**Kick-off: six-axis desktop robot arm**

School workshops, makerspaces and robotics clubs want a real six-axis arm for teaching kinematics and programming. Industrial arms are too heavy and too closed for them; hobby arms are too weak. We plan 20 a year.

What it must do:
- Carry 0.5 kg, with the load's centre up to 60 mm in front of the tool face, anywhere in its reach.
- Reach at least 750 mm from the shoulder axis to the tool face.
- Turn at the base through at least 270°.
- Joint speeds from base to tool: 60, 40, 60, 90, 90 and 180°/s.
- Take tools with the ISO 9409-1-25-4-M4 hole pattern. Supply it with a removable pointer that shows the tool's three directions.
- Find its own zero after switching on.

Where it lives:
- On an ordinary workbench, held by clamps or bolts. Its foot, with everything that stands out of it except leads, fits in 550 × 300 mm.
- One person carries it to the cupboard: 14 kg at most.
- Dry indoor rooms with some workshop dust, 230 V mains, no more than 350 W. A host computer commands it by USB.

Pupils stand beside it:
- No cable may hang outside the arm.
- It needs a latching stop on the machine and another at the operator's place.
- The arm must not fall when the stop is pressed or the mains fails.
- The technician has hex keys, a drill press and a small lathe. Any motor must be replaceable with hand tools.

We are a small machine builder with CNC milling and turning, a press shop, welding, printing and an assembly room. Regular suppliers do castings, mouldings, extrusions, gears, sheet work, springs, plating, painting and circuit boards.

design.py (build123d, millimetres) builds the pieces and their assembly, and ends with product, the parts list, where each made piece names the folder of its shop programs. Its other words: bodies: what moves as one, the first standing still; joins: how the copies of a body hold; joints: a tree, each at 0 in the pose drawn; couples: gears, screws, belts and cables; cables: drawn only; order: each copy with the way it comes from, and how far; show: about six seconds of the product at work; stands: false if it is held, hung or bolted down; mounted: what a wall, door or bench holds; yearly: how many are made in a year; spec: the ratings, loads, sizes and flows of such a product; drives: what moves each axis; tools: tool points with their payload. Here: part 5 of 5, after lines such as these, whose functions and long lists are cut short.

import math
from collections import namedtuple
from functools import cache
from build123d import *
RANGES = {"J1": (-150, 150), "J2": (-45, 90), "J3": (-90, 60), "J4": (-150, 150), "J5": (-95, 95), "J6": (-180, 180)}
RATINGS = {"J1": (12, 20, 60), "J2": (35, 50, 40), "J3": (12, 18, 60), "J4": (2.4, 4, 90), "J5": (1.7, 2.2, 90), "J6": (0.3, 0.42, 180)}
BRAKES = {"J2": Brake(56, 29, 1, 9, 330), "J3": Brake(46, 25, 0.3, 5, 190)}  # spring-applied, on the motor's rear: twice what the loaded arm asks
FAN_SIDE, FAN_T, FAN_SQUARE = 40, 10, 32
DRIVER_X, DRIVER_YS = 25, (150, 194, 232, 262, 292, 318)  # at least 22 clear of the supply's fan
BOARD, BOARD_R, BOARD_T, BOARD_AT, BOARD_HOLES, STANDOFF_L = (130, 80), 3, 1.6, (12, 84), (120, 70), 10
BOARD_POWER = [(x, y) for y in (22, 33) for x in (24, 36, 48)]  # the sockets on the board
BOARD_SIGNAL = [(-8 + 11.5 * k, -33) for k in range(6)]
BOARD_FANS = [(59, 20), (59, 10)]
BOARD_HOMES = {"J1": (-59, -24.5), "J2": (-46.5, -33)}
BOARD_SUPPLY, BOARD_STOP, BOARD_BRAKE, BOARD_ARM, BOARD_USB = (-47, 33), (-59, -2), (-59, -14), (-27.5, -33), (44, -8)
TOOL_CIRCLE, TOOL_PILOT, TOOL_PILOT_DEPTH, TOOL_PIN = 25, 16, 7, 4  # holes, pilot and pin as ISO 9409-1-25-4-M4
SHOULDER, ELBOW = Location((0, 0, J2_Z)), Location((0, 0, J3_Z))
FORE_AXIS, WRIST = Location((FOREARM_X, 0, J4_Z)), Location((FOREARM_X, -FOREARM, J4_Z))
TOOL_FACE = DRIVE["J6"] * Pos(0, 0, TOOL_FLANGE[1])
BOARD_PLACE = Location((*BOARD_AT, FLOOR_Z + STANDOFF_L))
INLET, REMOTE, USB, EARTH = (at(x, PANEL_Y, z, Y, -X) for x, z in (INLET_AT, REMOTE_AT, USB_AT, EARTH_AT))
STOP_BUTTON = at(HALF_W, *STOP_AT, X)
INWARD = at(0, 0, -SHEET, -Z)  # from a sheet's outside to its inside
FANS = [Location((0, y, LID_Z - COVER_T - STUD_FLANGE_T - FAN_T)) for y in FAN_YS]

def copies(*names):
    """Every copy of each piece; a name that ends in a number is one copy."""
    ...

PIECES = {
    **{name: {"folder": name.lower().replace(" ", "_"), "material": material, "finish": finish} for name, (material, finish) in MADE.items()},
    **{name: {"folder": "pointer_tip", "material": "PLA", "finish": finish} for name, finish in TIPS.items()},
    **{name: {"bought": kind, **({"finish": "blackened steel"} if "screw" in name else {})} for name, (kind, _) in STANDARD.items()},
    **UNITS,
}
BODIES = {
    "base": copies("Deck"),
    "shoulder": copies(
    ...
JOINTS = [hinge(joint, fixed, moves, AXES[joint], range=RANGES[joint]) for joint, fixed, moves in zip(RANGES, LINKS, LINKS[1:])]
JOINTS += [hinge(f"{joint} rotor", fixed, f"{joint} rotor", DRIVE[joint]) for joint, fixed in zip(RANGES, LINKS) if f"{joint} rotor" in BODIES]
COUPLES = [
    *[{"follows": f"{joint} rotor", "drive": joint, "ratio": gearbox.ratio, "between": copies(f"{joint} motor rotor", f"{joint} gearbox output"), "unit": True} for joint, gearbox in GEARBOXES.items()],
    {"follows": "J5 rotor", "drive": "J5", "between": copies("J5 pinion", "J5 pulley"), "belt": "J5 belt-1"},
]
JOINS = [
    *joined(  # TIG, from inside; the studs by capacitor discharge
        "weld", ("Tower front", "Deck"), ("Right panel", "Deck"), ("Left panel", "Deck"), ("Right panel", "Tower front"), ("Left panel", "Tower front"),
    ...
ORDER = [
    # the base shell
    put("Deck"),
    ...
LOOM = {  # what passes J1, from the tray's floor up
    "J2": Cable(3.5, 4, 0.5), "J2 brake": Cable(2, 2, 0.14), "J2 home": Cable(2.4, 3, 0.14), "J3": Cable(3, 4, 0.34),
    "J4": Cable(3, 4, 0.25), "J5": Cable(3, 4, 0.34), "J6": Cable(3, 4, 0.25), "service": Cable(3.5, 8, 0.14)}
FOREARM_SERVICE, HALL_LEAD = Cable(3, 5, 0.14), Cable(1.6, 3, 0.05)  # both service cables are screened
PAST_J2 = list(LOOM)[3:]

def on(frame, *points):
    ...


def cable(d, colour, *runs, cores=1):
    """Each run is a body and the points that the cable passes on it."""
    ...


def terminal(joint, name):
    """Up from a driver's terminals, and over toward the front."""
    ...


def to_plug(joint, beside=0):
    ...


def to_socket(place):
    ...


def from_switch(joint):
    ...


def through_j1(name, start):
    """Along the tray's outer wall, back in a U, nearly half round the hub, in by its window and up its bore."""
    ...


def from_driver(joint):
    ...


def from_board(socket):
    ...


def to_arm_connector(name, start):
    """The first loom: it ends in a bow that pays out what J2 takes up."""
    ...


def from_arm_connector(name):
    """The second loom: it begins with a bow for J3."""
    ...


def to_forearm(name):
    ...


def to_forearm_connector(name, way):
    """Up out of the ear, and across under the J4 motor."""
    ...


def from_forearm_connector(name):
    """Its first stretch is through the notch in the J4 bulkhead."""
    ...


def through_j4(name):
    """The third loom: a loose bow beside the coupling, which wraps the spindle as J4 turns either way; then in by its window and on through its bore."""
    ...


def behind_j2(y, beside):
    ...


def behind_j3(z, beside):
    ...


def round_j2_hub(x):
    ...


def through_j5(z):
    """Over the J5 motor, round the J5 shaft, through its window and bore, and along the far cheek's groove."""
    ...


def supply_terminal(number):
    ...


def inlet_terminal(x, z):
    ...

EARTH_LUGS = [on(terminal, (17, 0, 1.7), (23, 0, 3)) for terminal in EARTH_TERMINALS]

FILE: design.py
ARM_CABLES = [  # size, colour, runs
    (LOOM["J2"], "black", [("base", terminal("J1", "motor") + [(10, 85, 100), (40, 34, 76), (35, 4, 50)] + to_plug("J1"))]),
    (LOOM["J2 home"], "grey", [("base", from_switch("J1") + [(-29, -66, 122), (-44, -52, 110), (-52, 0, 85), (-50, 45, 58)] + to_socket(BOARD_HOMES["J1"]))]),
    # the first loom
    (LOOM["J2"], "black", [*through_j1("J2", from_driver("J2")), ("shoulder", round_j2_hub(0) + behind_j2(-2, 2))]),
    (LOOM["J2 brake"], "red", [*through_j1("J2 brake", from_board(BOARD_BRAKE)), ("shoulder", round_j2_hub(4) + behind_j2(2.5, -4))]),
    (LOOM["J2 home"], "grey", [*through_j1("J2 home", from_board(BOARD_HOMES["J2"])), ("shoulder", on(SHOULDER, (5, 9, -19), (12, 20, -8), (21, 23, 4)) + from_switch("J2")[::-1])]),
    *[(LOOM[joint], "black", to_arm_connector(joint, from_driver(joint))) for joint in PAST_J2[:-1]],
    (LOOM["service"], "grey", to_arm_connector("service", from_board(BOARD_ARM))),
    # the second loom
    (LOOM["J3"], "black", [("upper arm", from_arm_connector("J3") + on(ELBOW, (28, -10, -19), (20, -22, -10)) + behind_j3(-1.1, -2))]),
    (LOOM["J2 brake"], "red", [("upper arm", from_arm_connector("J3 brake") + on(ELBOW, (31, -8, -17), (22, -22, -7)) + behind_j3(1.6, 4))]),
    (LOOM["J2 home"], "grey", [("upper arm", from_arm_connector("J3 home") + on(ELBOW, (41, 6, -20), (51, 19, -11)) + from_switch("J3")[::-1])]),
    (LOOM["J4"], "black", [*to_forearm("J4"), ("rear forearm", on(FORE_AXIS, (13, -12, -44), (11, -1, -31), (4, 4, -18)) + to_plug("J4"))]),
    (LOOM["J5"], "black", to_forearm_connector("J5", 0)),
    (LOOM["J6"], "black", to_forearm_connector("J6", 0.9)),
    (FOREARM_SERVICE, "grey", to_forearm_connector("service", -0.9)),
    # the third loom
    (HALL_LEAD, "grey", [("rear forearm", from_forearm_connector("J4 home") + on(FORE_AXIS, (-25, -100, -24), (-21, -118, -20.5), (-19.8, -131, -19.8)) + from_switch("J4")[::-1])]),
    (LOOM["J5"], "black", [*through_j4("J5"), ("front forearm", on(FORE_AXIS, (-2, -192, -2), (-4, -201, -1)) + to_plug("J5"))]),
    (HALL_LEAD, "grey", [*through_j4("J5 home"), ("front forearm", on(FORE_AXIS, (-7, -192, 11), (-15, -205, 24), (-17, -222, 25), (-18, -252, 24.5), (-21, -266, 10), (-22.5, -281, 1), (-24.5, -289, 0)) + from_switch("J5")[::-1])]),
    (LOOM["J6"], "black", [*through_j4("J6"), *through_j5(-0.9), ("wrist", on(WRIST, (-12, -55, 0)) + to_plug("J6"))]),
    (HALL_LEAD, "grey", [*through_j4("J6 home"), *through_j5(1.6), ("wrist", on(
        WRIST, (-18.5, -56, 8), (-20, -56.3, 15), (-20.2, -60, 20), (-20.2, -66, 20.2), (-20.2, -92, 20.2), (-20.2, -97, 20.2), (-20.4, -100.1, 17), (-19.5, -100.1, 10)) + from_switch("J6")[::-1])]),
]
# Rails:
#   230 V, 2 A      inlet with switch and T4A fuse, to the supply; earth goes to its own stud in the rear panel, and on to the
#                   supply and to the lid's stud
#   24 V, 14.6 A    supply to the control board, fused 10 A there; it feeds the fans (0.05 A each), the converter and, by 1.5 A, the two stop loops
#   24 V, motors    through two 16 A relays in series to the six drivers, a twin lead each; 8 A at most in all. The first charges the
#                   drivers through 10 ohm, then the second bridges that; the controller reads the rail, and finds a stuck relay at each start
#   24 V, brakes    J2 0.38 A and J3 0.21 A, from the second stop loop, through one transistor that the first loop holds on and then
#                   one for each brake, which the controller switches, and which halves the current once the brake is open
#   5 V, 0.5 A      converter on the board, to the controller module, the drivers' inputs and the six home switches; a diode
#                   before it keeps the host's USB from feeding the 24 V rail while the mains is off
# Motors: J1 and J2, 2.8 A, on 4.2 A drivers; J3 and J5, 2 A, J4, 1.2 A, and J6, 1.7 A, on 2.2 A drivers. Each has a four-core cable from
#   its driver's terminals to its plug. At rest the drivers hold with half their current, J5's with 70%. A stall gives no more than a gearbox's peak.
# Brakes and home switches: J1's and J2's leads go to sockets of their own on the board. The service cable brings 5 V, ground, the
#   inputs for J3 to J6 and the J3 brake's pair from the board to the arm's connector, and five of its cores go on to the forearm's.
#   Each input is filtered on the board.
# Stop: each of two loops runs through one NC contact of the button and one of the operator's stop, a boxed button on a 3 m lead that is left out
#   but for its plug. Either loop drops one relay. The brakes close, and the logic stays alive; they also close if the mains or the controller fails.
# Fans: two leads each to the board. Host: the USB socket's lead to the controller module, which doesn't reset when the port is opened.
CABLES = [
    *[cable(size.d, colour, *runs, cores=size.cores) for size, colour, runs in ARM_CABLES],
    *[cable(3, "red", ("base", terminal(joint, "power") + [(DRIVER_X - 8 + 4 * k, 125, 103 + 2 * k), (BOARD_AT[0] + socket[0], 117, 75)] + to_socket(socket)), cores=2) for k, (joint, socket) in enumerate(zip(RANGES, BOARD_POWER))],
    *[cable(3, "grey", ("base", terminal(joint, "signal") + [(DRIVER_X + 22 + 3.2 * k, 115, 112), (BOARD_AT[0] + 0.8 * socket[0], 60, 80)] + to_socket(socket)), cores=3) for k, (joint, socket) in enumerate(zip(RANGES, BOARD_SIGNAL))],
    cable(2.4, "brown", ("base", inlet_terminal(7, 14) + [(-52, 327, 55), (-46, 314, 26)] + supply_terminal(0)[::-1])),
    cable(2.4, "blue", ("base", inlet_terminal(-7, 14) + [(-44, 327, 60), (-44, 314, 36)] + supply_terminal(1)[::-1])),
    cable(2.4, "green", ("base", inlet_terminal(0, -11.5) + [(-58, 333, 39), (-62, 338, 28), (-62, 354, 24), (-55, 368, 24)] + EARTH_LUGS[0][::-1])),
    cable(2.4, "green", ("base", EARTH_LUGS[1] + [(-51, 356, 12), (-42, 335, 24), (-45, 312, 37)] + supply_terminal(2)[::-1])),
    cable(2.4, "green", ("base", EARTH_LUGS[2] + [(-24, 362, 80), (-38, 354, 105), (-30, 343, 124), (-5, 340, 133)] + EARTH_LUGS[3][::-1])),
    *[cable(3, colour, ("base", supply_terminal(number) + [(-49, 296, z), (-48, 280, z), (-48, 160, z - 10), (-42, 128, 52)] + to_socket((BOARD_SUPPLY[0] + pole, BOARD_SUPPLY[1])))) for colour, number, z, pole in (("black", 4, 57, -2.5), ("red", 7, 84, 2.5))],
    cable(3, "yellow", ("base", on(STOP_BUTTON, (-4, 0, -34), (-4, 0, -39)) + [(34, 334, 82), (-20, 339, 58), (-39, 325, 46), (-41, 285, 42), (-42, 150, 40), (-47, 100, 46)] + to_socket((BOARD_STOP[0], BOARD_STOP[1] + 2.5))), cores=2),
    cable(3, "yellow", ("base", on(STOP_BUTTON, (4, 0, -34), (5, 0, -39)) + [(49, 345, 88)] + on(REMOTE, (2, 0, -18), (2, 0, -12))), cores=2),
    cable(3, "yellow", ("base", on(REMOTE, (-2, 0, -12), (-2, 0, -20)) + [(40, 336, 48), (-15, 335, 40), (-36, 322, 38), (-38, 285, 37), (-38.5, 150, 36), (-44, 96, 44)] + to_socket((BOARD_STOP[0], BOARD_STOP[1] - 2.5))), cores=2),
    *[cable(1.2, colour, ("base", on(fan, (FAN_SIDE / 2, pole, 2), (32, pole - 3, 1)) + [(66 + 4 * k + pole, 180, 118), (74 + 4 * k + pole, 122, 75)] + to_socket((x, y + pole))))
      for k, (fan, (x, y)) in enumerate(zip(FANS, BOARD_FANS)) for colour, pole in (("red", 1.25), ("black", -1.25))],
    cable(3.5, "black", ("base", on(USB * INWARD, (0, 0, 22), (-2, 0, 31)) + [(68, 334, 38), (81, 310, 34), (84, 280, 32), (84, 125, 32), (86, 94, 27), (82, 81, 22)] + on(BOARD_PLACE * Pos(*BOARD_USB, 5.5), (14, 0, 0.5), (2, 0, 0))), cores=4),
]

product = {
    "name": "Six-axis desktop robot arm",
    "yearly": 20,
    "pieces": PIECES,
    "bodies": BODIES,
    "joins": JOINS,
    "joints": JOINTS,
    "couples": COUPLES,
    "drives": [{"joint": joint, "by": copies(f"{joint} motor", f"{joint} motor rotor"), "rated": rated, "peak": peak, "speed": speed, "brake": joint in BRAKES} for joint, (rated, peak, speed) in RATINGS.items()],
    "tools": [{"on": "Tool flange-1", "at": tuple(TOOL_FACE.position), "payload_kg": 0.5}],
    "cables": CABLES,
    "order": ORDER,
    "show": [
        {"move": {"J1": 30, "J2": 40, "J3": 15, "J5": 35, "J6": -90}, "seconds": 1.2},
        {"move": {"J1": -40, "J6": 100}, "seconds": 1.4},
        {"move": {"J1": -10, "J2": -5, "J3": -30, "J4": 90, "J5": -60, "J6": 0}, "seconds": 1.4},
        {"move": {"J1": 15, "J4": -20, "J5": 45}, "seconds": 1.3},
        {"move": dict.fromkeys(RANGES, 0), "seconds": 0.8},
    ],
    "stands": False,
    "mounted": copies("Right panel", "Left panel", "Bench lug"),  # by clamps on the flanges, or six M6 bolts through the bench
    "spec": {
        "grams": 12000,
        "volts": 230,
        "watts": 350,
        "mates": [["Tool flange-1", f"PCD {TOOL_CIRCLE}"]],
    },
}
